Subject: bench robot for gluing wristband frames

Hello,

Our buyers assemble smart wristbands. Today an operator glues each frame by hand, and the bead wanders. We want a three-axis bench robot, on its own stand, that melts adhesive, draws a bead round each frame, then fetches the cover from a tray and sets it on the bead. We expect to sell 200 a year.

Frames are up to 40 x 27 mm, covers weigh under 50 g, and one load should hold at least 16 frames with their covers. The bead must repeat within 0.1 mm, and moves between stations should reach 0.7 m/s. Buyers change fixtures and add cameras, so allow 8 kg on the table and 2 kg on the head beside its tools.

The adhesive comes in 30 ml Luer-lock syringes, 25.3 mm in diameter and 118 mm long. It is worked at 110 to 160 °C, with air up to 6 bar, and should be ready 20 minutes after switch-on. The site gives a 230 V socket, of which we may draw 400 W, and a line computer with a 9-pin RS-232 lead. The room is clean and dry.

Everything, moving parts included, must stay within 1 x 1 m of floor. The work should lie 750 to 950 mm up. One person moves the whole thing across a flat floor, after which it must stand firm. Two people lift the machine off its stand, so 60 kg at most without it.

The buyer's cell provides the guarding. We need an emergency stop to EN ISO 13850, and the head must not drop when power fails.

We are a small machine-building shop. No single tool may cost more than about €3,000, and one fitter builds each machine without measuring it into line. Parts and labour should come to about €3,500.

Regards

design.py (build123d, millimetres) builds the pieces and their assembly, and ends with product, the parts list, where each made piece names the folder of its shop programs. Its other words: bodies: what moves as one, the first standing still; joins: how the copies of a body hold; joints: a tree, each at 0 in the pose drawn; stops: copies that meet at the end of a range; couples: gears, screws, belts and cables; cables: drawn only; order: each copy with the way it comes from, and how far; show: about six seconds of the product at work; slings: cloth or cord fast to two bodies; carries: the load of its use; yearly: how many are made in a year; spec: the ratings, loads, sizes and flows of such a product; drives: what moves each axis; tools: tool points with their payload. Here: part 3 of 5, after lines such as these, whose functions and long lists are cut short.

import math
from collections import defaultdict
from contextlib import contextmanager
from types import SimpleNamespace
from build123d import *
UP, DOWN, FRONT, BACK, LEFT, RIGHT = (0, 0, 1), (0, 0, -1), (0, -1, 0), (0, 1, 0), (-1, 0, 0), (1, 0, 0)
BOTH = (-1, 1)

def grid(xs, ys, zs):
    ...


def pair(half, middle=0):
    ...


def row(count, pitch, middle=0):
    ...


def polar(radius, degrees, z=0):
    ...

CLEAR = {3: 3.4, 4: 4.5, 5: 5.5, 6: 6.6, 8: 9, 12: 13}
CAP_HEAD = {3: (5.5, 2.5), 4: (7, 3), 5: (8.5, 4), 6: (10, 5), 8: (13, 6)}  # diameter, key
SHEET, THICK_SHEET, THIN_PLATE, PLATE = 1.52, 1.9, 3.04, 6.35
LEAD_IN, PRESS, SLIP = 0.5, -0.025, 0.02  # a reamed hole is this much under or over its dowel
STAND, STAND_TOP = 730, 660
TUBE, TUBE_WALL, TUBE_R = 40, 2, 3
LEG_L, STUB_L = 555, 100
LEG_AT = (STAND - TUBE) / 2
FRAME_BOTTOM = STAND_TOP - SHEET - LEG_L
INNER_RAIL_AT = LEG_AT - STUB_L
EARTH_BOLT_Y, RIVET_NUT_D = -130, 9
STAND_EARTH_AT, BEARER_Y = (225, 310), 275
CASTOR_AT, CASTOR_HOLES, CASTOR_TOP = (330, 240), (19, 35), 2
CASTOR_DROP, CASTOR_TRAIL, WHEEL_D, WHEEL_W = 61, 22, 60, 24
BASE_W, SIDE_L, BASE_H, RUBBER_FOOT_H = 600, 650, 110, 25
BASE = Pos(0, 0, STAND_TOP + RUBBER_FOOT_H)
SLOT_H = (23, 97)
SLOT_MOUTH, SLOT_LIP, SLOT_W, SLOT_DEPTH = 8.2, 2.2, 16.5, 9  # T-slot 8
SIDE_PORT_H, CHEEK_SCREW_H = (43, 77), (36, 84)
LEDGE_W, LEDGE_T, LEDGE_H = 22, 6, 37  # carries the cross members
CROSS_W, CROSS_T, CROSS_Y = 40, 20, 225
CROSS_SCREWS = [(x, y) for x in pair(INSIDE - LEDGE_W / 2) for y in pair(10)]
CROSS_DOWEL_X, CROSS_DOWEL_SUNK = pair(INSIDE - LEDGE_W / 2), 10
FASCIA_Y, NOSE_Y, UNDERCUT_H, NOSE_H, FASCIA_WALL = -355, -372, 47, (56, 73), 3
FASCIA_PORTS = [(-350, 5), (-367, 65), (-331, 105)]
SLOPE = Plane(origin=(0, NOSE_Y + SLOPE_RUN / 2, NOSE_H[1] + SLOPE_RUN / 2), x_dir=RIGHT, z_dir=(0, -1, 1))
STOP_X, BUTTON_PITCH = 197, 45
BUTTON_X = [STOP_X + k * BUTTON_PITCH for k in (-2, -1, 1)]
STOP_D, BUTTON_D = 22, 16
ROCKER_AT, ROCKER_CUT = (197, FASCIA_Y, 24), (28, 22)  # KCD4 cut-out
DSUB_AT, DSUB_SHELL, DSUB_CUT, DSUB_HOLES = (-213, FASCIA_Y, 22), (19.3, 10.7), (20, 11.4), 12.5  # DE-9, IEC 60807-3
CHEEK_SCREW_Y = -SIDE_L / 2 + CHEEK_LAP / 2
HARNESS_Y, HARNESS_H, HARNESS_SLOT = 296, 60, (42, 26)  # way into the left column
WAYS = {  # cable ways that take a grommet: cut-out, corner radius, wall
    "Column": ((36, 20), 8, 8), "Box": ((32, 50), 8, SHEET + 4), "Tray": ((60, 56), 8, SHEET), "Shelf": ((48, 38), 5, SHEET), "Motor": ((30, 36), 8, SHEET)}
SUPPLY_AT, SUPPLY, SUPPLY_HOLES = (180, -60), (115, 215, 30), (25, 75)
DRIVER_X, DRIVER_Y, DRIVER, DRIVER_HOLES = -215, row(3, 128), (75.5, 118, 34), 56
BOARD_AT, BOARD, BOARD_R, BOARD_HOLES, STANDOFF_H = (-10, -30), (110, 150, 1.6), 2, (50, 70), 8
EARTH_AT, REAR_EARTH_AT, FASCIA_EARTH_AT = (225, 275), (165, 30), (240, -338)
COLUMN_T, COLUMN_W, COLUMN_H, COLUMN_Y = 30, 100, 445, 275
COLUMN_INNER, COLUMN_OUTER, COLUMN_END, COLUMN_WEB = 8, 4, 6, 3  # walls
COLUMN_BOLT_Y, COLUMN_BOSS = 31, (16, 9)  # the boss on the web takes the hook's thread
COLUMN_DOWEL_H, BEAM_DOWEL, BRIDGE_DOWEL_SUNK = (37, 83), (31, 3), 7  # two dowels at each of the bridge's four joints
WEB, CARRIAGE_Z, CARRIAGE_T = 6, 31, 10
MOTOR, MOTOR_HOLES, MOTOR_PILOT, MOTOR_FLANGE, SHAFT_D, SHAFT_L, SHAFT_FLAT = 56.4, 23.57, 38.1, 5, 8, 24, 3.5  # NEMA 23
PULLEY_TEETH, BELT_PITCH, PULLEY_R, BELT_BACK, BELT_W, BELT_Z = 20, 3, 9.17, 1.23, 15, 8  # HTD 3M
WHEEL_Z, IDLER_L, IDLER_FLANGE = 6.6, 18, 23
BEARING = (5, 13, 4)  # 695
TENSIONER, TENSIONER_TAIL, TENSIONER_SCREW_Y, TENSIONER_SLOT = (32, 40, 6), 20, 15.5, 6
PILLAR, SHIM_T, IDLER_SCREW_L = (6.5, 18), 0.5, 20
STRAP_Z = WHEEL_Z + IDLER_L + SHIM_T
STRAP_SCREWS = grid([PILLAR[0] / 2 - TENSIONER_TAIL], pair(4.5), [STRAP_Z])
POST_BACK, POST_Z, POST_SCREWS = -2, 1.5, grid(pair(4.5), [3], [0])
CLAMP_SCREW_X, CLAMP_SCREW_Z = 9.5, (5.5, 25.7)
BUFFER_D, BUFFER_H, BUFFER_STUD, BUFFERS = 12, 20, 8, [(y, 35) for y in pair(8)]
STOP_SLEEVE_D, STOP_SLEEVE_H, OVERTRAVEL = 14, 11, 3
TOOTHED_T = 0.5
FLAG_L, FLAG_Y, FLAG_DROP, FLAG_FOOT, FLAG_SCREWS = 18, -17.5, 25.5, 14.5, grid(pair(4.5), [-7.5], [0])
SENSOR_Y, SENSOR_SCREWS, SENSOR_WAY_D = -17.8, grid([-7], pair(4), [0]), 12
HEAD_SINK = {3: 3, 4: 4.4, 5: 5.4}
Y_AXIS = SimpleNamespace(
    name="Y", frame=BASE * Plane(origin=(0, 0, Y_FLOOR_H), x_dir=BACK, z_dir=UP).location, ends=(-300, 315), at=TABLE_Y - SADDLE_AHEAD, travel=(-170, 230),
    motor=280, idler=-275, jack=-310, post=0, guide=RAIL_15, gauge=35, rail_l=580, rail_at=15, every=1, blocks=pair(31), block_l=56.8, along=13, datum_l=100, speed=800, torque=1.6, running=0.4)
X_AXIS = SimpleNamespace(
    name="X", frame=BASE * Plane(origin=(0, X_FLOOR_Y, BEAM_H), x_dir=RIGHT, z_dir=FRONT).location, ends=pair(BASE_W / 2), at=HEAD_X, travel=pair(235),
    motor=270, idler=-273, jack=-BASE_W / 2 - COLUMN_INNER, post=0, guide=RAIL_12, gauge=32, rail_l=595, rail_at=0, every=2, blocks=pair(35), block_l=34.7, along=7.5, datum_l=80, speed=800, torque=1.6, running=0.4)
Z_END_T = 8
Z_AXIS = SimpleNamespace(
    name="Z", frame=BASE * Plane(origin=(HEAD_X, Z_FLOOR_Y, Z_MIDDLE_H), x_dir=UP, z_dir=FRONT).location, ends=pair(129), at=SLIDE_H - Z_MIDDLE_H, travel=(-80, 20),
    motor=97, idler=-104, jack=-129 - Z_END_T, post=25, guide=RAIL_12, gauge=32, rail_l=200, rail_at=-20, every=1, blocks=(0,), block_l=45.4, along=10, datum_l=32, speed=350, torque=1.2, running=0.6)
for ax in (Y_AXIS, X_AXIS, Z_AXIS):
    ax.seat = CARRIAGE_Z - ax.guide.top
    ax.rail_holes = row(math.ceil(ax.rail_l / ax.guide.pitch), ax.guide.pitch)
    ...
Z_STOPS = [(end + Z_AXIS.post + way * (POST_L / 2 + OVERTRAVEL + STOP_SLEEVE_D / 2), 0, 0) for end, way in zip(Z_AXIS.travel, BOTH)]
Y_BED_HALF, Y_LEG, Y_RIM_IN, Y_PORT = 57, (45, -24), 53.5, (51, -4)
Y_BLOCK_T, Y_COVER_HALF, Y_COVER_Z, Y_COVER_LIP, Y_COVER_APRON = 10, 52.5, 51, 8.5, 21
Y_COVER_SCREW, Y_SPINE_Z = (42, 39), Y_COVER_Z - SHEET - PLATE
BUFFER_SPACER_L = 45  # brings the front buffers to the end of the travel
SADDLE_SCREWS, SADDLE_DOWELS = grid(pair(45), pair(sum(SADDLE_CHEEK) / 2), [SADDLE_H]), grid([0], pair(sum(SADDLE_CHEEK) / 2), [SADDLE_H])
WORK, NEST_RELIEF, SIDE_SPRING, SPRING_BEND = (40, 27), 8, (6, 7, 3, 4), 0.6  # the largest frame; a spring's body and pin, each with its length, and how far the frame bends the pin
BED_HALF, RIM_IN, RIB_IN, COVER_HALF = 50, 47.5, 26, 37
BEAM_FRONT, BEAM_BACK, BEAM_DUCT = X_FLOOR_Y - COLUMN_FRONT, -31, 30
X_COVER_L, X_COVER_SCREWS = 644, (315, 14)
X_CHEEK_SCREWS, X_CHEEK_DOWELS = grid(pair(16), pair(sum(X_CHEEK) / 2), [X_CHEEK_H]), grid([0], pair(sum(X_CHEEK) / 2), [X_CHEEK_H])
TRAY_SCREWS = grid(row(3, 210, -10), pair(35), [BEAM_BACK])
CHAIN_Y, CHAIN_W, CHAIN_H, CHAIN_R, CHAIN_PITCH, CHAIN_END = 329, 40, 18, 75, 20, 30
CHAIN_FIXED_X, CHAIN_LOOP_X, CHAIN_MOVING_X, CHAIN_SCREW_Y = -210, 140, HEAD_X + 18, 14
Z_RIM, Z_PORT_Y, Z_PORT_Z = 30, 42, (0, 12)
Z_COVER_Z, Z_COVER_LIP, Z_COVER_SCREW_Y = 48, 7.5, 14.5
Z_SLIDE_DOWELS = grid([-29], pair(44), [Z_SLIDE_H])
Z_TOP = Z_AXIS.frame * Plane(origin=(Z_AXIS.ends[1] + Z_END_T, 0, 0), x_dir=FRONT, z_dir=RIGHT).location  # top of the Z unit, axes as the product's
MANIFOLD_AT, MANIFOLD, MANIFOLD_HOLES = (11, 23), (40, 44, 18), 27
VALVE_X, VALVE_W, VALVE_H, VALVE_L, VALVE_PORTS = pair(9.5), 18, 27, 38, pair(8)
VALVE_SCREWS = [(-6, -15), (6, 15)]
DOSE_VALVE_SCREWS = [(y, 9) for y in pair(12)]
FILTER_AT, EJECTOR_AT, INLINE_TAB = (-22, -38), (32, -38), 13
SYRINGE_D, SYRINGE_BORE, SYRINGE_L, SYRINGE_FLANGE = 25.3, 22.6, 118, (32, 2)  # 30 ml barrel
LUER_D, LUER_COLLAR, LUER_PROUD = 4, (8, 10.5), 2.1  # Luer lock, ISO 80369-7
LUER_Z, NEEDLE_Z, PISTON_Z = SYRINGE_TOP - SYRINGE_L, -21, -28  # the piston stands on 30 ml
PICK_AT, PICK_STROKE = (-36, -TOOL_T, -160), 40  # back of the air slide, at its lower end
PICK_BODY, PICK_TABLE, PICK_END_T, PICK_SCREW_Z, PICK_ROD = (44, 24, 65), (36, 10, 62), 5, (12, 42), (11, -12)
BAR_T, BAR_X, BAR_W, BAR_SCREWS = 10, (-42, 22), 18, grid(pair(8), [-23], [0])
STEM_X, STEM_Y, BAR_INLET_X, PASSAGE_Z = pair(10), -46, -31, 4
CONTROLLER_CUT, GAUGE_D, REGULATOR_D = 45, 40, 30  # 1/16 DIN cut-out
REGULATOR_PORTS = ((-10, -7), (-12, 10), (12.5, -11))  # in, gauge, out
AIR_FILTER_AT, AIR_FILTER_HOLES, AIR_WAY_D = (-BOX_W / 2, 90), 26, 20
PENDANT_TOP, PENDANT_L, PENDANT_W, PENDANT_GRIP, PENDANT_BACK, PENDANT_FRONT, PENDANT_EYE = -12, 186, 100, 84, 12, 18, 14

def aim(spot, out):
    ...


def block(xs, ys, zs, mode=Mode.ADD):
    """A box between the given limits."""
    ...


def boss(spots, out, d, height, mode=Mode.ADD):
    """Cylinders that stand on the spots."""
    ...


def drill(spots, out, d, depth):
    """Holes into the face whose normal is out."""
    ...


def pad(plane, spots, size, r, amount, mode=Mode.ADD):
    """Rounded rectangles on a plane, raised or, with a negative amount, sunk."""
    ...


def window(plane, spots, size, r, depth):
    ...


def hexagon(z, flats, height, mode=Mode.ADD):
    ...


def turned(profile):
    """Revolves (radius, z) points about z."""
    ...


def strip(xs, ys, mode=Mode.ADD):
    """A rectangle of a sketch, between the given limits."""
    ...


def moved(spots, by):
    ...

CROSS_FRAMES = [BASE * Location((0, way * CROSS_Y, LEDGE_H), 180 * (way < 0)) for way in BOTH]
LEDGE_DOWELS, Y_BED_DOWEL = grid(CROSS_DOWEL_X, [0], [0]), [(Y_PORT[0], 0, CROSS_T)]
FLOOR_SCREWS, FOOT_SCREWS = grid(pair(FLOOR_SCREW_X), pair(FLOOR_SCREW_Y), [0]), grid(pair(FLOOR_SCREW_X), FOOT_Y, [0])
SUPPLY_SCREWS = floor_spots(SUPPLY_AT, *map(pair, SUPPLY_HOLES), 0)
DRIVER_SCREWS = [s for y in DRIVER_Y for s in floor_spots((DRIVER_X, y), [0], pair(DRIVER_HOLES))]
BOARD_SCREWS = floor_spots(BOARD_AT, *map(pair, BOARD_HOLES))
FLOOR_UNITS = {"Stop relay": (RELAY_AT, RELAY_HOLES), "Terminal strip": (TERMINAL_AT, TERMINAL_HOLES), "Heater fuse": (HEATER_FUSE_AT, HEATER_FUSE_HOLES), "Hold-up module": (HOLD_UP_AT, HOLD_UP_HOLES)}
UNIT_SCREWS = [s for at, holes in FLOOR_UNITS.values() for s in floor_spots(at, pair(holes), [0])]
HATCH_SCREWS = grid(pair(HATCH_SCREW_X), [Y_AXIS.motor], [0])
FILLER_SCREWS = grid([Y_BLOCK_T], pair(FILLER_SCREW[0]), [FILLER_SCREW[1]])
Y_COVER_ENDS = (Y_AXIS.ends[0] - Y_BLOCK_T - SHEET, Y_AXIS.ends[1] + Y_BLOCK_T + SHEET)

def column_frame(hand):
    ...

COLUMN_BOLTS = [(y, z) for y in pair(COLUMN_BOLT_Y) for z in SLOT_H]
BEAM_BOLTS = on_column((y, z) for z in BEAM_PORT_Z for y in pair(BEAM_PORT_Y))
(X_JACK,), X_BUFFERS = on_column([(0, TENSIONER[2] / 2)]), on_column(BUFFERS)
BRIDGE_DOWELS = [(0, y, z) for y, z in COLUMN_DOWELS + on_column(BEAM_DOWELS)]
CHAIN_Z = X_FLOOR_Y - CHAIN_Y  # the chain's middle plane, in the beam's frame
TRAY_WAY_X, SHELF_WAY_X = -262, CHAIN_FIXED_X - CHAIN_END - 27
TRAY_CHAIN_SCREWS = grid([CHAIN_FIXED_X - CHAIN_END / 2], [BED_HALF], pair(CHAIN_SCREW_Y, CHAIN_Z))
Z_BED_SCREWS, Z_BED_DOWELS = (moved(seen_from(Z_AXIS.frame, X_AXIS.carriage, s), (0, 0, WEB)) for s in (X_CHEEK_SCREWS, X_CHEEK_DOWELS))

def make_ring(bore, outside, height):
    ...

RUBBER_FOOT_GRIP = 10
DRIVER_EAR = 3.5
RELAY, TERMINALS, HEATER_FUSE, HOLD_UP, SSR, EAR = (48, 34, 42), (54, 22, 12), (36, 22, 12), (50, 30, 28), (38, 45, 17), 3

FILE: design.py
def make_button():
    with BuildPart() as button:
        turned([(0, -24), (6.5, -24), (6.5, -16), (BUTTON_D / 2, -16), (BUTTON_D / 2, 0), (9.5, 0), (9.5, 0.8), (8, 1.8), (6.5, 1.8), (6.5, 0.8), (6, 0.8), (6, 1.8), (0, 1.8)])
    return button.part


GUARD_T = 2


def make_stop_guard():
    """A cup with two high wings, open at both sides for the hand."""
    with BuildPart() as guard:
        turned([(STOP_D / 2 + 0.2, 0), (27, 0), (30, 34), (28, 34), (25.2, GUARD_T), (STOP_D / 2 + 0.2, GUARD_T)])
        with BuildSketch(Plane.YZ):
            Polygon((-29, 38), (-14, 11), (14, 11), (29, 38), align=None)
            fillet(vertices().group_by(Axis.Y)[0], 10)
        extrude(amount=32, both=True, mode=Mode.SUBTRACT)
    return guard.part


def make_stop_button():
    with BuildPart() as stop:
        with BuildSketch(Plane.XZ):
            with BuildLine():
                Polyline((0, 31), (0, -18), (STOP_D / 2, -18), (STOP_D / 2, 0), (14, 0), (14, 9), (10, 10), (10, 18), (16, 20), (16, 26))
                RadiusArc((0, 31), (16, 26), 30)
            make_face()
        revolve(axis=Axis.Z)
    return stop.part


def make_stop_contacts():
    with BuildPart() as contacts:
        boss([(0, 0, 0)], DOWN, 29, 10)
        pad(Plane.XY.offset(-10), [(0, 0)], (30, 28), 2, -30)
        drill([(0, 0, 0)], UP, STOP_D, 16)
    return contacts.part


def make_rocker_frame():
    w, h = (v / 2 for v in ROCKER_CUT)
    with BuildPart() as frame:
        pad(Plane.XY, [(0, 0)], (2 * w + 3.5, 2 * h + 4), 1, 2)
        pad(Plane.XY, [(0, 0)], (2 * w - 4, 2 * h - 0.2), 1.6, -20)
        for side in BOTH:  # snap arms
            with BuildSketch(Plane.XZ):
                Polygon(*((side * x, z) for x, z in ((w - 2.5, -17), (w - 0.8, -17), (w + 0.5, -FASCIA_WALL), (w, -FASCIA_WALL), (w, -0.5), (w - 1, -0.5), (w - 1.4, -14), (w - 2.5, -14))[::side]), align=None)
            extrude(amount=5, both=True)
        block(pair(10.5), pair(8.5), (-3, 2), Mode.SUBTRACT)
    return frame.part


def make_rocker():
    with BuildPart() as rocker:
        with BuildSketch(Plane.XZ):
            Polygon((-10.4, -3), (10.4, -3), (10.4, 2.4), (0, 3), (-10.4, 6), align=None)
        extrude(amount=8.4, both=True)
    return rocker.part


def make_d_sub():
    with BuildPart() as socket:
        pad(Plane.XY, [(0, 0)], (31, 12.5), 1.5, 1)
        pad(Plane.XY, [(0, 0)], DSUB_SHELL, 2.5, -9)
        with BuildSketch(Plane.XY.offset(1)):
            Trapezoid(16.4, 8, 80, rotation=180)
            fillet(vertices(), 2)
            with Locations(*((x, 1.4) for x in row(5, 2.77)), *((x, -1.4) for x in row(4, 2.77))):
                Circle(0.55, mode=Mode.SUBTRACT)
        extrude(amount=6)
        drill(grid(pair(DSUB_HOLES), [0], [0]), DOWN, 3.2, 1)
    return socket.part


# ================================================================ bought for the axes
def make_rail(ax):
    g = ax.guide
    with BuildPart() as rail:
        block(pair(ax.rail_l / 2), pair(g.w / 2), (0, g.h))
        for side in BOTH:
            boss([(-ax.rail_l / 2, side * g.w / 2, g.h - 2.5)], RIGHT, 2, ax.rail_l, Mode.SUBTRACT)
        drill(grid(ax.rail_holes, [0], [g.h]), UP, g.m + 0.5, g.h)
        drill(grid(ax.rail_holes, [0], [g.h]), UP, CAP_HEAD[g.m][0] + 0.5, g.h - g.grip)
    return rail.part


def make_guide_block(ax):
    g = ax.guide
    with BuildPart() as runner:
        block(pair(ax.block_l / 2 - 6), pair(g.block_w / 2), (g.under, g.top))
        block(pair(ax.block_l / 2), pair(g.block_w / 2 - 0.4), (g.under, g.top - 0.5))  # end caps with wipers
        block(pair(ax.block_l / 2), pair(g.w / 2 + 0.03), (0, g.h + 0.03), Mode.SUBTRACT)
        for side in BOTH:  # the rows of balls
            boss([(-ax.block_l / 2, side * g.w / 2, g.h - 2.5)], RIGHT, 1.94, ax.block_l)
        drill(grid(pair(ax.along), pair(g.across), [g.top]), UP, g.m, g.tapped)
    return runner.part


ROTOR_D, END_BELL = 34, 16


def make_motor(length, brake=0):
    """The flange lies at z = 0 and the shaft points up."""
    with BuildPart() as motor:
        pad(Plane.XY, [(0, 0)], (MOTOR, MOTOR), 4, -length)
        window(Plane.XY.offset(-MOTOR_FLANGE), [(x, y) for x in pair(MOTOR / 2) for y in pair(MOTOR / 2)], (19, 19), 4.8, length)
        boss([(0, 0, 0)], UP, MOTOR_PILOT, 1.6)
        if brake:
            boss([(0, 0, -length)], DOWN, 52, brake)
        drill([(0, 0, 1.6)], UP, SHAFT_D + 0.06, length - 4)
        drill([(0, 0, -END_BELL)], UP, ROTOR_D + 0.2, length - 2 * END_BELL)
        drill(grid(pair(MOTOR_HOLES), pair(MOTOR_HOLES), [0]), UP, 5, MOTOR_FLANGE)
    return motor.part


def make_motor_shaft(length):
    with BuildPart() as shaft:
        boss([(0, 0, SHAFT_L)], DOWN, SHAFT_D, SHAFT_L + length - 5.7)
        chamfer(shaft.edges().sort_by(Axis.Z)[-1], LEAD_IN)
        boss([(0, 0, -END_BELL - 0.2)], DOWN, ROTOR_D, length - 2 * END_BELL - 0.4)
        block((SHAFT_FLAT, SHAFT_D), pair(SHAFT_D), (4, SHAFT_L), Mode.SUBTRACT)
    return shaft.part


PULLEY_HUB, PULLEY_SCREW_Z = 18, 3.2


def make_pulley():
    top, rim = WHEEL_Z + IDLER_L, 12.5
    with BuildPart() as pulley:
        turned([(SHAFT_D / 2, 0), (PULLEY_HUB / 2, 0), (PULLEY_HUB / 2, WHEEL_Z), (rim, WHEEL_Z), (rim, WHEEL_Z + 1), (PULLEY_R, WHEEL_Z + 1), (PULLEY_R, top - 1), (rim, top - 1), (rim, top), (SHAFT_D / 2, top)])
        boss([polar(PULLEY_R - 0.3, 360 * k / PULLEY_TEETH, WHEEL_Z + 1) for k in range(PULLEY_TEETH)], UP, 1.8, IDLER_L - 2, Mode.SUBTRACT)
        drill([(PULLEY_HUB / 2, 0, PULLEY_SCREW_Z)], RIGHT, 4, PULLEY_HUB / 2)
    return pulley.part


def make_belt(ax):
    with BuildPart() as belt:
        with BuildSketch(Plane.XY.offset(BELT_Z)):
            SlotCenterToCenter(ax.motor - ax.idler, 2 * (PULLEY_R + BELT_BACK))
            SlotCenterToCenter(ax.motor - ax.idler, 2 * PULLEY_R, mode=Mode.SUBTRACT)
        extrude(amount=BELT_W)
    return belt.part


def make_end_buffer():
    with BuildPart() as buffer:
        boss([(0, 0, 0)], UP, BUFFER_D, BUFFER_H)
        boss([(0, 0, 0)], DOWN, 4, BUFFER_STUD)
    return buffer.part


def make_side_spring():
    """Its body ends at z = 0, level with the nest's floor; the pin above gives way sideways."""
    body_d, body_l, pin_d, pin_l = SIDE_SPRING
    with BuildPart() as spring:
        boss([(0, 0, 0)], DOWN, body_d, body_l)
        boss([(0, 0, 0)], UP, pin_d, pin_l)
    return spring.part


SENSOR_FOOT = 2.5


def make_home_sensor():
    with BuildPart() as sensor:
        block((-11, 3), pair(6.7), (0, SENSOR_FOOT))
        block(pair(3), pair(6.7), (0, 11))
        block(pair(3), pair(3), (3.5, 11), Mode.SUBTRACT)
        drill(SENSOR_SCREWS, DOWN, 3.2, SENSOR_FOOT)
    return sensor.part


CHAIN_WALL, CHAIN_BAR = 3, 2


def chain_path(s):
    """Place and heading of the chain's middle line, s along it from the fixed end."""
    lower, bend = CHAIN_LOOP_X - CHAIN_FIXED_X, math.pi * CHAIN_R
    turn = min(max(s - lower, 0), bend) / CHAIN_R
    x = CHAIN_LOOP_X + min(s - lower, 0) + CHAIN_R * math.sin(turn) - max(s - lower - bend, 0)
    return Location((x, CHAIN_H / 2 + CHAIN_R * (1 - math.cos(turn))), math.degrees(turn))


def make_cable_chain():
    """Side bands with a pivot and a cross bar above and below at each link, and an open bracket at each end."""
    length = 2 * CHAIN_LOOP_X - CHAIN_FIXED_X - CHAIN_MOVING_X + math.pi * CHAIN_R
    links = round(length / CHAIN_PITCH)
    pitch = length / links
    ends = [(CHAIN_FIXED_X - CHAIN_END / 2, 0), (CHAIN_MOVING_X - CHAIN_END / 2, 2 * CHAIN_R)]

    def band(height):
        with BuildSketch() as side:
            with BuildLine() as middle:
                Line((CHAIN_FIXED_X - CHAIN_END, CHAIN_H / 2), (CHAIN_LOOP_X, CHAIN_H / 2))
                CenterArc((CHAIN_LOOP_X, CHAIN_H / 2 + CHAIN_R), CHAIN_R, -90, 180)
                Line((CHAIN_LOOP_X, CHAIN_H / 2 + 2 * CHAIN_R), (CHAIN_MOVING_X - CHAIN_END, CHAIN_H / 2 + 2 * CHAIN_R))
            trace(middle.line, line_width=height)
        return side.sketch

    with BuildPart() as chain:
        with BuildSketch(Plane.XZ):
            add(band(CHAIN_H))
            with Locations(*(chain_path(k * pitch) * Pos(0, side * CHAIN_H / 2) for k in range(links + 1) for side in BOTH)):
                Rectangle(1.5, 3, mode=Mode.SUBTRACT)
        extrude(amount=CHAIN_W / 2, both=True)
        with BuildSketch(Plane.XZ):
            add(band(CHAIN_H - 2 * CHAIN_BAR))
            with Locations(*(chain_path(k * pitch) for k in range(1, links))):
                Rectangle(pitch / 2, CHAIN_H + 4)
            for x, z in ends:
                strip(pair(CHAIN_END / 2, x), (z + CHAIN_H / 2, z + CHAIN_H))
        extrude(amount=CHAIN_W / 2 - CHAIN_WALL, both=True, mode=Mode.SUBTRACT)
        pivots = [chain_path(k * pitch).position for k in range(links + 1)]
        drill([(p.X, -CHAIN_W / 2, p.Y) for p in pivots], FRONT, 6, 1)
        drill([(x, y, z) for x, z in ends for y in pair(CHAIN_SCREW_Y)], DOWN, CLEAR[3], CHAIN_BAR)
    return chain.part


# ================================================================ bought for the head
MANIFOLD_EAR, MANIFOLD_INLET = 5, (-MANIFOLD[0] / 2, 8, 10)


def make_manifold():
    w, length, h = MANIFOLD
    with BuildPart() as manifold:
        block(pair(w / 2), pair(length / 2), (0, h))
        block(pair(w / 2), pair(MANIFOLD_HOLES + 5), (0, MANIFOLD_EAR))
        drill(grid([0], pair(MANIFOLD_HOLES), [0]), DOWN, CLEAR[4], MANIFOLD_EAR)
        drill([(v + x, y, h) for v in VALVE_X for x, y in VALVE_SCREWS], UP, 3, 6)
        drill([(w / 2, y, z) for y, z in DOSE_VALVE_SCREWS], RIGHT, 3, 9)
        drill([MANIFOLD_INLET], LEFT, 5, 6)
    return manifold.part


def make_valve():
    with BuildPart() as valve:
        block(pair(VALVE_W / 2), pair(VALVE_L / 2), (0, VALVE_H))
        drill([(x, y, 0) for x, y in VALVE_SCREWS], DOWN, 3.2, VALVE_H)
        drill(grid([0], VALVE_PORTS, [VALVE_H]), UP, 5, 6)
    return valve.part


def make_valve_cap():
    with BuildPart() as cap:
        pad(Plane.XZ.offset(VALVE_L / 2), [(0, VALVE_H / 2)], (VALVE_W, VALVE_H), 2, 8)
        drill([(x, -VALVE_L / 2 - 8, VALVE_H / 2 + z) for x, z in ((-5, 9), (5, -9))], FRONT, 4.5, 1.5)
    return cap.part


def make_valve_coil():
    with BuildPart() as coil:
        pad(Plane.XZ.offset(-VALVE_L / 2), [(0, VALVE_H / 2)], (VALVE_W, VALVE_H), 2, -44)
        boss([(0, VALVE_L / 2 + 44, VALVE_H / 2)], BACK, 13, 7)
        pad(Plane.XY.offset(VALVE_H), [(0, VALVE_L / 2 + 27)], (16, 26), 2, 23)  # its plug
    return coil.part


DOSE_VALVE, DOSE_INLET = (18, 58, 26), (9, 37, 9)


def make_dose_valve():
    w, length, h = DOSE_VALVE
    with BuildPart() as valve:
        pad(Plane.YZ, [(8, h / 2 + 1)], (length, h), 5, w)
        drill([(0, y, z) for y, z in DOSE_VALVE_SCREWS], LEFT, 3.2, w)
        drill([(w, 26, 19)], RIGHT, 5, 6)
        drill([DOSE_INLET], BACK, 5, 6)
    return valve.part


FITTING_H = 15


def make_push_fitting():
    with BuildPart() as fitting:
        boss([(0, 0, 0)], DOWN, 5, 3.5)
        hexagon(0, 9, 5)
        turned([(0, 5), (4.5, 5), (4.5, 12), (3.3, 12), (3.3, 13), (5, 13), (5, FITTING_H), (0, FITTING_H)])
        drill([(0, 0, FITTING_H)], UP, 4.1, 12)
        Hole(1.2)
    return fitting.part


def make_throttle():
    """A push-in fitting with a needle valve and its lock nut."""
    with BuildPart() as throttle:
        add(make_push_fitting())
        for y, d, length in ((-3, 5, 5), (-8, 6, 1.5), (-9.5, 3, 2), (-11.5, 5, 2.5)):
            boss([(0, y, 8.5)], FRONT, d, length)
    return throttle.part


ELBOW_Z, ELBOW_ARM = 10, 17


def make_elbow():
    with BuildPart() as elbow:
        boss([(0, 0, 0)], DOWN, 5, 3.5)
        hexagon(0, 8, 4)
        boss([(0, 0, 4)], UP, 10, 11)
        boss([(0, 0, ELBOW_Z)], RIGHT, 9.6, ELBOW_ARM - 3)
        boss([(ELBOW_ARM - 3, 0, ELBOW_Z)], RIGHT, 10.5, 3)
        drill([(ELBOW_ARM, 0, ELBOW_Z)], RIGHT, 4.1, ELBOW_ARM + 1)
        drill([(0, 0, -3.5)], DOWN, 2.4, ELBOW_Z + 3.5)
    return elbow.part


INLINE_Z, FILTER_L, FILTER_D, FILTER_PORT, EJECTOR_L = 8, 52, 15, (20, 20), 44


def inline_body(length, d):
    """A round body along x with a push-in port at its right end, on its holder."""
    boss([(-length / 2 + 9, 0, INLINE_Z)], RIGHT, d, length - 18)
    boss([(-length / 2, 0, INLINE_Z)], RIGHT, 8, length)
    boss([(length / 2 - 2, 0, INLINE_Z)], RIGHT, 10.5, 2)
    block(pair(5), (-4, INLINE_TAB + 4), (0, 3))
    drill([(0, INLINE_TAB, 0)], DOWN, CLEAR[3], 3)
    drill([(length / 2, 0, INLINE_Z)], RIGHT, 4.1, 12)


def make_vacuum_filter():
    with BuildPart() as unit:
        inline_body(FILTER_L, FILTER_D)
        boss([(-FILTER_L / 2, 0, INLINE_Z)], RIGHT, FILTER_D + 0.6, 11)  # cap over the element
        boss([(FILTER_PORT[0], 0, INLINE_Z + 2.5)], UP, 8, FILTER_PORT[1] - INLINE_Z - 2.5)
        drill([(FILTER_PORT[0], 0, FILTER_PORT[1])], UP, 4.1, FILTER_PORT[1] - INLINE_Z)
    return unit.part


def make_ejector():
    with BuildPart() as unit:
        inline_body(EJECTOR_L, 12)
        boss([(2 - EJECTOR_L / 2, 0, INLINE_Z)], LEFT, 10.5, 2)
        drill([(-EJECTOR_L / 2, 0, INLINE_Z)], LEFT, 4.1, 12)
    return unit.part


def make_stem_plug():
    """Shuts a push-in fitting; z = 0 is the fitting's mouth."""
    with BuildPart() as plug:
        turned([(0, -12), (2.05, -12), (2.05, 24), (3, 25), (3, 36), (0, 36)])
    return plug.part

def make_syringe():
    """z = 0 is the top of its flange."""
    r, bore, tip, cone, (inner, collar) = SYRINGE_D / 2, SYRINGE_BORE / 2, -SYRINGE_L, LUER_D / 2, (d / 2 for d in LUER_COLLAR)
    with BuildPart() as syringe:
        turned([(bore, 0), (bore, tip + 15), (1, tip + 12), (1, tip), (cone, tip), (cone, tip + 9.5), (inner, tip + 9.5), (inner, tip + LUER_PROUD), (collar, tip + LUER_PROUD), (collar, tip + 11),
                (r, tip + 13.5), (r, -SYRINGE_FLANGE[1]), (SYRINGE_FLANGE[0] / 2, -SYRINGE_FLANGE[1]), (SYRINGE_FLANGE[0] / 2, 0)])
    return syringe.part


def make_piston():
    with BuildPart() as piston:
        turned([(0, -3), (SYRINGE_BORE / 2, 0), (SYRINGE_BORE / 2, 12), (10, 12), (10, 1.5), (0, -1)])
    return piston.part


def make_needle():
    with BuildPart() as needle:
        hub = [(0.5, -2.5), (2.5, -2), (3.5, 0), (3.5, 6), (3.9, 6), (3.9, 7), (LUER_D / 2, 7), (LUER_D / 2, -0.3), (0.25, -1.8)]
        turned([(0.25, NEEDLE_Z), (0.5, NEEDLE_Z)] + [(r, LUER_Z + z) for r, z in hub])
    return needle.part


THUMB_SCREW_L = 36


def make_thumb_screw():
    """Its tip is at z = 0."""
    with BuildPart() as screw:
        turned([(0, 0), (2.5, 0), (2.5, THUMB_SCREW_L), (6.5, THUMB_SCREW_L), (6.5, THUMB_SCREW_L + 9), (12, THUMB_SCREW_L + 9), (12, THUMB_SCREW_L + 15), (0, THUMB_SCREW_L + 15)])
        boss([polar(12.8, 30 * k, THUMB_SCREW_L + 9) for k in range(12)], UP, 3.5, 6, Mode.SUBTRACT)
    return screw.part


PLUG_H = 34


def make_round_plug():
    """Socket and plug as they sit together."""
    with BuildPart() as plug:
        turned([(0, -7), (6, -7), (6, 0), (8, 0), (8, 2), (6, 2), (6, 5), (7.6, 5), (7.6, 13), (6, 14), (6, 24), (4.5, 28), (4.5, PLUG_H), (0, PLUG_H)])
    return plug.part


def make_slide_body():
    w, d, h = PICK_BODY
    with BuildPart() as body:
        block(pair(w / 2), (-d, 0), (0, h))
        block(pair(6), (-d - 4, -d), (0, h))  # guide rail
        for x in pair(w / 2):  # grooves for the reed switches
            for y in (-7, -16):
                block(pair(2.5, x), pair(1.6, y), (0, h), Mode.SUBTRACT)
        drill(grid(pair(PICK_ROD[0]), [PICK_ROD[1]], [0]), DOWN, 6.1, h - 10)
        drill(grid([0], [0], PICK_SCREW_Z), BACK, 4, 8)
        drill(grid(pair(PICK_ROD[0]), [PICK_ROD[1]], [h]), UP, 5, 5)
    return body.part


REED_AT, REED_L = (-PICK_BODY[0] / 2, -7, 38), 22


def make_reed_switch():
    """Lies in a groove of the slide, where its own screw clamps it."""
    with BuildPart() as switch:
        block((-2, 2.5), pair(1.6), (0, REED_L))
    return switch.part


def make_slide_table():
    """Drawn run out."""
    (w, t, h), d, low = PICK_TABLE, PICK_BODY[1], -PICK_STROKE
    with BuildPart() as table:
        block(pair(w / 2), (-d - t, -2), (low - PICK_END_T, low))
        block(pair(w / 2), (-d - t, -d - 0.5), (low, low + h))
        block(pair(6.03), (-d - 4.03, -d), (low, low + h), Mode.SUBTRACT)
        boss(grid(pair(PICK_ROD[0]), [PICK_ROD[1]], [low]), UP, 6, PICK_STROKE + 14)
        drill(moved(BAR_SCREWS, (0, 0, low)), UP, 4, PICK_END_T)
        drill(grid(pair(12), [-d - t], [low + h - 10, low + h - 30]), FRONT, 3.3, 4)
    return table.part


STEM_UP, STEM_DOWN = 38, 44


def make_suction_stem():
    """Screws up through the bar, whose passage meets the groove round its side port however it is turned; z = 0 bears under the bar."""
    with BuildPart() as stem:
        turned([(0, -STEM_DOWN - 4), (2.5, -STEM_DOWN - 4), (2.9, -STEM_DOWN - 3), (2.9, -STEM_DOWN), (6, -STEM_DOWN), (6, -24), (5, -24), (5, -4), (4, -4), (4, PASSAGE_Z - 1.5),
                (3.2, PASSAGE_Z - 1.5), (3.2, PASSAGE_Z + 1.5), (4, PASSAGE_Z + 1.5), (4, STEM_UP - 10), (2.5, STEM_UP - 10), (2.5, STEM_UP - 4), (3.9, STEM_UP - 4), (3.9, STEM_UP), (0, STEM_UP)])
        hexagon(-4, 12, 4)
        drill([(0, 0, -STEM_DOWN - 4)], DOWN, 2.4, STEM_DOWN + 9)
        drill([(4, 0, PASSAGE_Z)], RIGHT, 2.5, 8)
    return stem.part


PAD_H = 8


def make_suction_pad():
    with BuildPart() as cup:
        turned([(2.5, 0), (2.5, -4), (1.5, -4), (1.5, -5), (7.4, -PAD_H), (8, -PAD_H + 0.6), (5, -4.5), (5, 0)])
    return cup.part


# ================================================================ bought for the control box, and the pendant; z = 0 is the panel's face
CONTROLLER_L = 78


def make_controller():
    with BuildPart() as controller:
        pad(Plane.XY, [(0, 0)], (48, 48), 1.5, 6)
        block(pair(22.3), pair(22.3), (-CONTROLLER_L, 0))
        window(Plane.XY.offset(6), [(0, 5)], (38, 28), 1, 0.8)
        pad(Plane.XY.offset(6), [(x, -16) for x in row(4, 10)], (7, 5), 1, 0.8)
    return controller.part


def make_grommet(name):
    """Lines a cable way; z = 0 is the underside of its flange."""
    cut, r, grip = WAYS[name]
    with BuildPart() as grommet:
        for z, height, rim in ((0, 1.5, 2), (-grip, grip, 0), (-grip - 1.5, 1.5, 0.4)):
            pad(Plane.XY.offset(z), [(0, 0)], [v + 2 * rim for v in cut], r + rim, height)
        window(Plane.XY.offset(1.5), [(0, 0)], [v - 2 for v in cut], r - 1, grip + 3)
    return grommet.part


def make_sensor_grommet():
    """z = 0 is the bed's floor."""
    r, lip = SENSOR_WAY_D / 2, 0.8
    with BuildPart() as grommet:
        turned([(r - 1, -WEB - lip), (r + 0.4, -WEB - lip), (r + 0.4, -WEB), (r, -WEB), (r, 0), (r + 1.5, 0), (r + 1.5, lip), (r - 1, lip)])
    return grommet.part


def make_controller_clip():
    with BuildPart() as clip:
        block(pair(24), pair(26), (-10, 0))
        block(pair(22.3), pair(22.3), (-10, 0), Mode.SUBTRACT)
    return clip.part


def make_gauge():
    with BuildPart() as gauge:
        turned([(0, -36), (4.8, -36), (4.8, -22), (GAUGE_D / 2, -22), (GAUGE_D / 2, 0), (22, 0), (22, 4), (21, 5), (18.5, 5), (18.5, 1), (1.5, 1), (1.5, 3.5), (0, 3.5)])
        with Locations(Location((0, 0, 3), 50)):
            Box(16, 1.2, 0.6, align=(Align.MIN, Align.CENTER, Align.CENTER))
    return gauge.part


def make_gauge_dial():
    with BuildPart() as dial:
        add(make_ring(3, 37, 1))
        with Locations((0, 0, 1)):
            with PolarLocations(15.5, 11, -45, 297):
                Box(4, 0.8, 0.6, mode=Mode.SUBTRACT)
    return dial.part


def make_toggle():
    """Its shoulder lies behind the panel, at z = 0."""
    with BuildPart() as toggle:
        block(pair(6.5), pair(4), (-10, 0))
        boss([(0, 0, 0)], UP, 6, 7)
        boss([(0, 0, 6)], (0, 0.12, 1), 2.8, 10.5)
        block(pair(5), pair(0.4), (-15, -10))
    return toggle.part


REGULATOR, REGULATOR_NECK = 40, 9


def make_regulator():
    with BuildPart() as regulator:
        pad(Plane.XY.offset(-SHEET), [(0, 0)], (REGULATOR, REGULATOR), 5, -44)
        boss([(0, 0, -SHEET)], UP, REGULATOR_D, REGULATOR_NECK + SHEET)
        drill([(x, z, -SHEET - 44) for x, z in REGULATOR_PORTS], DOWN, 4.1, 12)
    return regulator.part


def make_regulator_knob():
    with BuildPart() as knob:
        turned([(0, 0), (14, 0), (14, 8), (13, 9), (12.5, 26), (11, 28), (0, 28)])
        boss([polar(13.5, 30 * k, 11) for k in range(12)], UP, 3.5, 17, Mode.SUBTRACT)
    return knob.part


AIR_UNIT_D, DUMP_W, AIR_FILTER_W, DUMP_LEAD_Y = 42, 30, 40, 6


def make_dump_valve():
    """Its two outlets and its lead pass through the box's back."""
    with BuildPart() as valve:
        block(pair(8), pair(AIR_FILTER_HOLES + 5), (0, 2))
        pad(Plane.XY, [(0, 0)], (DUMP_W, 36), 3, AIR_UNIT_D)
        pad(Plane.YZ.offset(-DUMP_W / 2), [(0, 22)], (22, 28), 2, -26)  # coil
        drill(grid([0], pair(AIR_FILTER_HOLES), [0]), DOWN, CLEAR[3], 2)
        drill(grid(pair(3), [0], [0]), DOWN, 4.1, 12)
    return valve.part


def make_air_filter():
    """Filter and line regulator, ahead of the dump valve."""
    x = (DUMP_W + AIR_FILTER_W) / 2
    with BuildPart() as unit:
        pad(Plane.XY.offset(2), [(x, 0)], (AIR_FILTER_W, 36), 3, AIR_UNIT_D - 2)
        boss([(x, -18, 22)], FRONT, 34, 52)  # bowl
        boss([(x, -70, 22)], FRONT, 10, 12)
        boss([(x, 18, 22)], BACK, 28, 34)  # knob
        boss([(x, 0, AIR_UNIT_D)], UP, 26, 6)  # gauge
        boss([(x + AIR_FILTER_W / 2, 0, 22)], RIGHT, 13, 18)  # the shop's air comes in here
    return unit.part


def pendant_outline(inset=0):
    """Wide at the screen and narrow at the grip; the eye is at the origin."""
    top, waist = PENDANT_TOP, PENDANT_TOP - 80
    with BuildSketch() as outline:
        half = [(PENDANT_GRIP / 2, top - PENDANT_L), (PENDANT_GRIP / 2, waist - 22), (PENDANT_W / 2, waist), (PENDANT_W / 2, top)]
        Polygon(*half, *((-x, y) for x, y in half[::-1]), align=None)
        fillet(outline.vertices().filter_by(lambda v: waist - 23 < v.Y < waist + 1), 25)
        fillet(outline.vertices().filter_by(lambda v: v.Y in (top, top - PENDANT_L)), 12)
        if inset:
            offset(amount=-inset)
    return outline.sketch


PENDANT_SCREEN, PENDANT_KEYS = ((0, -50), (64, 56)), ((0, -136), (66, 100))


def make_pendant_back():
    with BuildPart() as back:
        extrude(pendant_outline(), amount=PENDANT_BACK)
        fillet(back.edges().group_by(Axis.Z)[0], 3)
        pad(Plane.XY.offset(3), [(0, -4)], (52, 32), 11, PENDANT_BACK - 3)
        drill([(0, 0, 0)], DOWN, PENDANT_EYE, PENDANT_BACK)
    return back.part


def make_pendant_front():
    with BuildPart() as front:
        extrude(pendant_outline(), amount=PENDANT_FRONT)
        fillet(front.edges().group_by(Axis.Z)[-1], 4)
        for at, size in (PENDANT_SCREEN, PENDANT_KEYS):
            window(Plane.XY.offset(PENDANT_FRONT), [at], size, 2, 1.5)
    return front.part


def make_pendant_screen():
    with BuildPart() as screen:
        pad(Plane.XY, [PENDANT_SCREEN[0]], PENDANT_SCREEN[1], 2, 1)
    return screen.part


def make_pendant_keypad():
    (x0, y0), size = PENDANT_KEYS
    with BuildPart() as keys:
        pad(Plane.XY, [(x0, y0)], size, 2, 1)
        pad(Plane.XY.offset(1), [(x0 + x, y0 + y) for x in row(4, 15.5) for y in row(8, 12)], (12, 9), 1.5, 1.2)
    return keys.part


# ================================================================ where each copy goes, in the order of assembly
AT, BODIES, JOINS, ORDER = defaultdict(list), defaultdict(list), [], []
building = [ORDER]
WORLD = Pos(0, 0, 0)


def world(frame, direction):
    return [round(v, 6) for v in (frame * Pos(direction)).position - frame.position]


def point(frame, spot=(0, 0, 0)):
    return [round(v, 4) for v in (frame * Pos(spot)).position]


def facing(spot, x_dir, z_dir):
    return Plane(origin=spot, x_dir=x_dir, z_dir=z_dir).location


def copies(piece, places, body="frame"):
    first = len(AT[piece]) + 1
    AT[piece] += places
    names = [f"{piece}-{first + k}" for k in range(len(places))]
    BODIES[body] += names
    return names


def step(names, way, travel, **more):
    building[-1].append({"put": list(names), **({"from": way, "travel": travel} if way else {}), **more})
    return names


def put(piece, places, way=None, travel=60, body="frame", **more):
    return step(copies(piece, places, body), way, travel, **more)


def put_unit(parts, way, travel=60, body="frame"):
    """The parts of one bought unit, which come together."""
    return step([name for piece, place in parts for name in copies(piece, [place], body)], way, travel)


def screw_in(size, frame, spots, out, body="frame", lift=0.0):
    """Screws whose heads bear lift above the spots."""
    return put(size, [frame * aim(Vector(s) + Vector(out) * lift, out) for s in spots], world(frame, out), int(size.split("x")[-1]) + 8, body)


def join(how, first, second):
    JOINS.extend([a, b, how] for a, b in zip(first, second * len(first) if len(second) == 1 else second))


@contextmanager
def aside(name, way=None, travel=0, **more):
    """What is put inside is built on the bench and then fitted as one."""
    building.append([])
    yield
    steps = building.pop()
    building[-1].append({"group": name, "steps": steps})
    step(["@" + name], way, travel, **more)


def press_dowels(size, frame, spots, out, sunk, into, body="frame"):
    """Pressed into the loose piece, on the bench."""
    join("press", put(size, [frame * aim(s, out) * Pos(0, 0, -sunk) for s in spots], world(frame, out), sunk + 3, body), into)


def clinch(m, frame, spots, out, sheet, body="frame", t=SHEET):
    """Nuts pressed into the far face of a sheet; the screws come from out."""
    back = [-v for v in out]
    join("press", put(f"Clinch nut M{m}", [frame * aim(Vector(s) + Vector(back) * t, back) for s in spots], world(frame, back), 4, body), sheet)


def earth_stud(frame, wall):
    """A screw through a wall whose inner face is z = 0. A toothed washer bites into the wall, and a lug lies between the two nuts."""
    put("Earth stud", [frame * aim((0, 0, -wall), DOWN)], world(frame, DOWN), 60)
    for name, z in (("Toothed washer", 0), ("Nut M4", TOOTHED_T), ("Earth lug", TOOTHED_T + 3.2), ("Nut M4", TOOTHED_T + 4)):
        put(name, [frame * Pos(0, 0, z)], world(frame, UP), 16)


def build_belt_drive(ax, fixed, moving):
    """On the bench the belt goes round the two loose wheels and is clamped; then the idler is mounted on its tensioner."""
    f, n, up, down = ax.frame, ax.name, world(ax.frame, UP), world(ax.frame, DOWN)
    at, post = f * Pos(ax.idler, 0, 0), f * Pos(ax.at + ax.post, 0, 0)
    with aside(f"{n} idler"):
        ax.wheel, = put("Idler", [at * Pos(0, 0, WHEEL_Z)], body=f"{n} idler")
        for z, way in ((WHEEL_Z, down), (WHEEL_Z + IDLER_L - BEARING[2], up)):
            outer = copies("Bearing outer ring", [at * Pos(0, 0, z)], f"{n} idler")
            step(outer + copies("Bearing inner ring", [at * Pos(0, 0, z)], fixed), way, 8)
            join("press", outer, [ax.wheel])
            if way is down:
                put("Idler spacer", [at * Pos(0, 0, WHEEL_Z + BEARING[2])], up, 16, fixed)
    ax.pulley, = put("Pulley", [f * Pos(ax.motor, 0, 0)], up, 30, f"{n} rotor")
    ax.belt, = put(f"{n} belt", [f * Pos((ax.motor + ax.idler) / 2, 0, 0)], body=fixed, in_place="threaded")
    ax.clamp, = put("Belt post", [post], up, 30, moving)
    put("Pressure plate", [post * Pos(0, PULLEY_R + BELT_BACK, 0)], world(f, BACK), 10, moving)
    screw_in("Button screw M3x12", post, grid(pair(CLAMP_SCREW_X), [PULLEY_R + BELT_BACK], CLAMP_SCREW_Z), BACK, moving, THICK_SHEET)
    put("Tensioner", [at], down, 30, fixed)
    put("Idler shim", [at * Pos(0, 0, STRAP_Z - SHIM_T)], up, 10, fixed)
    put("Idler strap", [at], up, 10, fixed)
    screw_in("Button screw M3x8", at, STRAP_SCREWS, UP, fixed, THICK_SHEET)
    put("Idler screw", [at * Pos(0, 0, STRAP_Z + THICK_SHEET - IDLER_SCREW_L)], up, 30, fixed)  # its head clamps strap, shim, inner rings and spacer


def build_axis(ax, fixed, moving, carriage, motor, dowels):
    """Rails, motor, sensor, belt drive and carriage on one bed; dowels are the carriage's: size, spots and depth."""
    f, g, n, up, down = ax.frame, ax.guide, ax.name, world(ax.frame, UP), world(ax.frame, DOWN)
    rotor = f"{n} rotor"
    for y in pair(ax.gauge):
        put(f"{n} rail", [f * Pos(ax.rail_at, y, ax.seat)], up, 60, fixed)
    screw_in(f"Cap screw M{g.m}x{g.screw}", f, ax.rail_screws, UP, fixed, g.grip)
    put(f"{n} guide block", [f * Pos(ax.at + x, y, ax.seat) for x in ax.blocks for y in pair(ax.gauge)], world(f, LEFT), ax.at - ax.ends[0] + 100, moving)
    seat = f * Pos(ax.motor, 0, -WEB)
    ax.stator, ax.shaft = step(copies(motor, [seat], fixed) + copies(motor + " shaft", [seat], rotor), down, 60)
    screw_in("Cap screw M4x10", f, ax.motor_screws, DOWN, fixed, MOTOR_FLANGE)
    put("Sensor grommet", [f * Pos(ax.sensor_lead)], up, 60, fixed)
    put("Home sensor", [f * Pos(ax.sensor)], up, 60, fixed)
    screw_in("Button screw M3x8", f, moved(SENSOR_SCREWS, ax.sensor), UP, fixed, SENSOR_FOOT)
    with aside(f"{n} belt drive", up, 60):
        build_belt_drive(ax, fixed, moving)
    join("glue", screw_in("Set screw M4x5", f, [(ax.motor + SHAFT_FLAT + 5, 0, PULLEY_SCREW_Z)], RIGHT, rotor), [ax.pulley])  # thread locker; it is reached from the bed's open end
    screw_in("Cap screw M4x12", f, grid([ax.idler], pair(TENSIONER_SCREW_Y), [TENSIONER[2]]), UP, fixed)
    with aside(f"{n} carriage", up, 70):
        size, spots, sunk = dowels
        press_dowels(size, ax.carriage, spots, UP, sunk, put(carriage, [ax.carriage], body=moving), moving)
        put("Home flag", [ax.carriage * Pos(ax.post, 0, 0)], down, 10, moving)
        screw_in("Button screw M3x8", ax.carriage, moved(FLAG_SCREWS, (ax.post, 0, 0)), DOWN, moving, SHEET)
    screw_in(f"Cap screw M{g.m}x10", ax.carriage, [(x, y, CARRIAGE_T - HEAD_SINK[g.m]) for x, y in ax.block_screws], UP, moving)
    screw_in("Cap screw M4x12", ax.carriage, moved(POST_SCREWS, (ax.post, 0, CARRIAGE_T - HEAD_SINK[4])), UP, moving)


def tension(ax, body):
    screw_in("Cap screw M3x25", ax.frame, [(ax.jack, 0, TENSIONER[2] / 2)], LEFT, body)


# ---------------------------------------------------------------- stand: MIG welded, then coated
CORNERS = [(i, j) for i in BOTH for j in BOTH]
TOP_RAIL_Z, LOW_RAIL_Z = STAND_TOP - SHEET - TUBE / 2, FRAME_BOTTOM + TUBE / 2
top = put("Stand top", [Pos(0, 0, STAND_TOP - SHEET)])
legs = put("Stand leg", [Location((i * LEG_AT, j * LEG_AT, FRAME_BOTTOM + LEG_L / 2), (0, 90, 0)) for i, j in CORNERS], DOWN)
rails = put("Stand rail", [Pos(0, j * LEG_AT, TOP_RAIL_Z) for j in BOTH], DOWN, 600)
rails += put("Stand rail", [Location((-LEG_AT, 0, TOP_RAIL_Z), 90)], LEFT) + put("Earthing rail", [Location((LEG_AT, 0, TOP_RAIL_Z), 90)], RIGHT)
join("weld", legs + rails, top)
for rail, ends in zip(rails, ((0, 2), (1, 3), (0, 1), (2, 3))):
    join("weld", [legs[k] for k in ends], [rail])
bearers = put("Stand rail", [Pos(0, y, TOP_RAIL_Z) for y in pair(BEARER_Y)], DOWN, 600)  # they carry the top at the machine's feet
for rail in rails[2:] + top:
    join("weld", bearers, [rail])
tie = put("Stand rail", [Pos(0, LEG_AT, LOW_RAIL_Z)], DOWN)
join("weld", legs[1::2], tie)
for i, front, rear in ((-1, *legs[:2]), (1, *legs[2:])):
    outer = put("Stand rail", [Location((i * LEG_AT, 0, LOW_RAIL_Z), 90)], DOWN)
    stub = put("Stand stub", [Pos(i * (LEG_AT - (TUBE + STUB_L) / 2), -LEG_AT, LOW_RAIL_Z)], DOWN)
    cap = put("Stub cap", [aim((i * (INNER_RAIL_AT - TUBE / 2), -LEG_AT, LOW_RAIL_Z), (-i, 0, 0))], (-i, 0, 0), 10)
    inner = put("Stand rail", [Location((i * INNER_RAIL_AT, 0, LOW_RAIL_Z), 90)], DOWN)
    join("weld", [front, rear], outer)
    join("weld", [front] + cap, stub)
    join("weld", stub + tie, inner)
    for j, leg in zip(BOTH, (front, rear)):
        with aside(f"corner {i} {j}", DOWN, 30):
            plate = put("Corner plate", [Location((i * LEG_AT, j * LEG_AT, FRAME_BOTTOM - PLATE / 2), (180 * (j < 0), 180 * (i < 0), 0))])
            join("weld", put("Weld nut", [Pos(i * LEG_AT, j * LEG_AT, FRAME_BOTTOM)], UP, 10), plate)
        join("weld", [leg] + outer, plate)
for i, j in CORNERS:
    castor = Location((i * CASTOR_AT[0], j * CASTOR_AT[1], FRAME_BOTTOM - PLATE), 180 * (i < 0 and j < 0))
    put_unit([("Castor fork", castor), ("Castor wheel", castor * Location((0, -CASTOR_TRAIL, -CASTOR_DROP), (0, 90, 0)))], DOWN, 20)
    screw_in("Cap screw M6x8", castor, grid(*map(pair, CASTOR_HOLES), [0]), DOWN, lift=CASTOR_TOP)
    with aside(f"foot {i} {j}", DOWN, 40):
        foot = Pos(i * LEG_AT, j * LEG_AT, 0)
        put_unit([("Levelling foot", foot), ("Foot pad", foot)], None)
        put("Thin nut M12", [foot * Pos(0, 0, FRAME_BOTTOM - PLATE - 6)], UP, 40)
earth_stud(Pos(*STAND_EARTH_AT, STAND_TOP), SHEET)
earth_bolt = [(STAND / 2, EARTH_BOLT_Y, TOP_RAIL_Z)]  # for the operator's wrist strap
join("crimp", put("Rivet nut", [aim(earth_bolt[0], RIGHT)], RIGHT, 20), rails[3:])
screw_in("Button screw M6x12", WORLD, earth_bolt, RIGHT, lift=1.5)

# ---------------------------------------------------------------- base with the Y axis
with aside("base", UP, 100):
    sides = step(copies("Left side", [BASE * Pos(-BASE_W / 2, 0, 0)]) + copies("Right side", [BASE * Pos(BASE_W / 2, 0, 0)]), None, 0)
    for k, at in enumerate(CROSS_FRAMES):
        with aside(f"cross member {k}", UP, 90):
            bar = put("Cross member", [at])
            press_dowels("Dowel 4x16", at, LEDGE_DOWELS, DOWN, CROSS_DOWEL_SUNK, bar)
            press_dowels("Dowel 4x16", at, Y_BED_DOWEL, UP, CROSS_DOWEL_SUNK, bar)
    screw_in("Cap screw M5x25", BASE, [(x, y + c, LEDGE_H + CROSS_T) for x, y in CROSS_SCREWS for c in pair(CROSS_Y)], UP)
    with aside("Y axis", UP, 100):
        put("Y bed", [Y_AXIS.frame])
        build_axis(Y_AXIS, "frame", "table", "Saddle", "Motor", ("Dowel 4x16", SADDLE_DOWELS, 8.5))
        for end, way in zip(Y_AXIS.ends, BOTH):
            at = Y_AXIS.frame * Location((end, 0, 0), 180 * (way < 0))
            with aside(f"Y end {way}", world(at, RIGHT), 80):
                put("Y end block", [at])
                if way < 0:
                    put("Buffer spacer", [at * aim((0, y, z), LEFT) for y, z in BUFFERS], world(at, LEFT), 12)
                    put("Deck filler", [at], world(at, RIGHT), 10)
                    screw_in("Button screw M3x8", at, FILLER_SCREWS, RIGHT, lift=SHEET)
                put("End buffer", [at * aim((-BUFFER_SPACER_L * (way < 0), y, z), LEFT) for y, z in BUFFERS], world(at, LEFT), 12)
            screw_in("Cap screw M5x16", at, grid([Y_BLOCK_T - HEAD_SINK[5]], pair(Y_PORT[0]), [Y_PORT[1]]), RIGHT)
        tension(Y_AXIS, "frame")
        with aside("Y cover", UP, 60):
            cover = put("Y cover", [Y_AXIS.frame])
            join("glue", put("Y cover spine", [Y_AXIS.frame], DOWN, 25), cover)
        for end, way in zip(Y_COVER_ENDS, BOTH):
            screw_in("Button screw M3x8", Y_AXIS.frame, grid([end], pair(Y_COVER_SCREW[0]), [Y_COVER_SCREW[1]]), (way, 0, 0))
    screw_in("Cap screw M5x30", BASE, grid(pair(Y_PORT[0]), [c + y for c in pair(CROSS_Y) for y in pair(10)], [LEDGE_H]), DOWN)

    with aside("floor", DOWN, 90):
        floor = put("Floor plate", [BASE])
        clinch(4, BASE, DRIVER_SCREWS + UNIT_SCREWS, UP, floor, t=THIN_PLATE)
        put("Power supply", [BASE * Pos(*SUPPLY_AT, THIN_PLATE)], UP, 10)
        screw_in("Button screw M4x6", BASE, SUPPLY_SCREWS, DOWN)  # its maker allows 3 deep
        put("Stepper driver", [BASE * Pos(DRIVER_X, y, THIN_PLATE) for y in DRIVER_Y], UP, 10)
        screw_in("Button screw M4x10", BASE, DRIVER_SCREWS, UP, lift=DRIVER_EAR)
        for name, (at, _) in FLOOR_UNITS.items():
            put(name, [BASE * Pos(*at, THIN_PLATE)], UP, 10)
        screw_in("Button screw M4x8", BASE, UNIT_SCREWS, UP, lift=EAR)
        put("Standoff", [BASE * Pos(s) for s in BOARD_SCREWS], UP, 10)
        put("Motion board", [BASE * Pos(*BOARD_AT, THIN_PLATE + STANDOFF_H)], UP, 10)
        screw_in("Button screw M3x6", BASE, BOARD_SCREWS, UP, lift=STANDOFF_H + BOARD[2])
        put("Earth lug", [BASE * Pos(*EARTH_AT, -0.8)], DOWN, 10)  # for the stand
        earth_stud(BASE * Pos(*EARTH_AT, THIN_PLATE), THIN_PLATE + 0.8)
        put("Motor hatch", [BASE], DOWN, 10)
        screw_in("Button screw M3x6", BASE, HATCH_SCREWS, DOWN, lift=SHEET)
    screw_in("Button screw M5x10", BASE, FLOOR_SCREWS, DOWN)
    rubber_feet = put("Rubber foot", [BASE * Pos(s) for s in FOOT_SCREWS], DOWN, 10)
    screw_in("Cap screw M5x20", BASE, FOOT_SCREWS, DOWN, lift=RUBBER_FOOT_GRIP)

    for hand, side in zip(BOTH, sides):
        edge = hand * BASE_W / 2
        join("snap", put("Slot strip", [BASE * facing((edge, -SIDE_L / 2, h), BACK, (hand, 0, 0)) for h in SLOT_H], (hand, 0, 0), 10), [side])
        for y in pair(COLUMN_BOLT_Y, COLUMN_Y):
            put("T-nut", [BASE * facing((edge - hand * SLOT_LIP, y, h), BACK, (hand, 0, 0)) for h in SLOT_H], BACK, 100)
    with aside("fascia", FRONT, 80):
        fascia, slope, out = put("Fascia", [BASE]), BASE * SLOPE.location, world(SLOPE.location, UP)
        inward = [-v for v in out]
        earth_stud(BASE * Pos(*FASCIA_EARTH_AT, FASCIA_WALL), FASCIA_WALL)
        put("Button", [slope * Pos(x, 0, 0) for x in BUTTON_X], out, 30)
        put("Button nut", [slope * Pos(x, 0, -FASCIA_WALL - 3) for x in BUTTON_X], inward, 25)
        put("Stop guard", [slope * Pos(STOP_X, 0, 0)], out, 10)
        put("Stop button", [slope * Pos(STOP_X, 0, GUARD_T)], out, 55)
        put("Stop contacts", [slope * Pos(STOP_X, 0, -FASCIA_WALL)], inward, 25)
        rocker, d_sub = (BASE * facing(at, RIGHT, FRONT) for at in (ROCKER_AT, DSUB_AT))
        join("snap", put_unit([("Rocker frame", rocker), ("Rocker", rocker)], FRONT, 25)[:1], fascia)
        put("Serial socket", [d_sub], FRONT, 15)
        put("Jack post", [d_sub * Pos(x, 0, 1) for x in pair(DSUB_HOLES)], FRONT, 12)
    for hand in BOTH:
        face = hand * (BASE_W / 2 + SHEET)
        put("Fascia cheek", [BASE * Pos(face - hand * SHEET / 2, 0, 0)], (hand, 0, 0), 10)
        screw_in("Button screw M3x8", BASE, [(face, y, z) for y, z in FASCIA_PORTS], (hand, 0, 0))
        screw_in("Button screw M4x8", BASE, grid([face], [CHEEK_SCREW_Y], CHEEK_SCREW_H), (hand, 0, 0))
join("rests", rubber_feet, top)

# ---------------------------------------------------------------- bridge with the X axis: left column, beam, right column, each pushed sideways onto its dowels
for hand, name in zip(BOTH, ("Left column", "Right column")):
    at, outward, inward = column_frame(hand), (hand, 0, 0), (-hand, 0, 0)
    with aside(name, outward, 30):
        press_dowels("Dowel 6x14", at, BRIDGE_DOWELS, inward, BRIDGE_DOWEL_SUNK, put(name, [at]))
        put("End buffer", [at * aim((0, y, z), inward) for y, z in X_BUFFERS], inward, 12)
    screw_in("Cap screw M8x16", at, [(0, y, z) for y, z in COLUMN_BOLTS], outward, lift=COLUMN_INNER)
    if hand < 0:
        with aside("X axis", RIGHT, 30):
            put("X beam", [X_AXIS.frame])
            build_axis(X_AXIS, "frame", "carriage", "X carriage", "Motor", ("Dowel 3x12", X_CHEEK_DOWELS, 6.5))
            with aside("chain tray", BACK, 60):
                tray = put("Chain tray", [X_AXIS.frame])
                clinch(3, X_AXIS.frame, TRAY_CHAIN_SCREWS, BACK, tray)
                put("Tray grommet", [X_AXIS.frame * facing((TRAY_WAY_X, 0, BEAM_BACK - SHEET), RIGHT, DOWN)], BACK, 10)
                put("Shelf grommet", [X_AXIS.frame * facing((SHELF_WAY_X, BED_HALF, CHAIN_Z), RIGHT, BACK)], UP, 10)
            screw_in("Button screw M4x8", X_AXIS.frame, TRAY_SCREWS, DOWN, lift=SHEET)
    screw_in("Cap screw M6x20", at, [(0, y, z) for y, z in BEAM_BOLTS], outward, lift=COLUMN_INNER)
tension(X_AXIS, "frame")
put("X cover", [X_AXIS.frame * Pos(0, 0, BEAM_FRONT)], FRONT, 30)
screw_in("Button screw M4x8", X_AXIS.frame, grid(*map(pair, X_COVER_SCREWS), [BEAM_FRONT]), UP, lift=THIN_PLATE)
put("Column grommet", [BASE * facing((-BASE_W / 2, HARNESS_Y, HARNESS_H), BACK, RIGHT)], path=[[32, 0, 0], [0, 70, 0]])

# ---------------------------------------------------------------- Z axis
put("Z bed", [Z_AXIS.frame], FRONT, 20, "carriage")
screw_in("Sunk screw M4x16", Z_AXIS.frame, Z_BED_SCREWS, UP, "carriage")
put("Stop sleeve", [Z_AXIS.frame * Pos(s) for s in Z_STOPS], FRONT, 10, "carriage")
screw_in("Cap screw M5x16", Z_AXIS.frame, Z_STOPS, UP, "carriage", STOP_SLEEVE_H)
build_axis(Z_AXIS, "carriage", "head", "Z slide", "Brake motor", ("Dowel 3x12", Z_SLIDE_DOWELS, 6.5))
Z_BOTTOM = Z_TOP * Location((0, 0, 2 * (Z_AXIS.ends[0] - Z_END_T)), (0, 180, 0))
for name, at in (("Z bottom plate", Z_BOTTOM), ("Z top plate", Z_TOP)):
    put(name, [at], world(at, UP), 15, "carriage")
    screw_in("Cap screw M4x12", at, grid(pair(Z_PORT_Y), [-z for z in Z_PORT_Z], [-HEAD_SINK[4]]), UP, "carriage")
tension(Z_AXIS, "carriage")
put("Z cover", [Z_AXIS.frame], FRONT, 30, "carriage")
screw_in("Button screw M3x8", Z_AXIS.frame, grid(pair(Z_AXIS.ends[1] + Z_END_T / 2), pair(Z_COVER_SCREW_Y), [Z_COVER_Z]), UP, "carriage", SHEET)
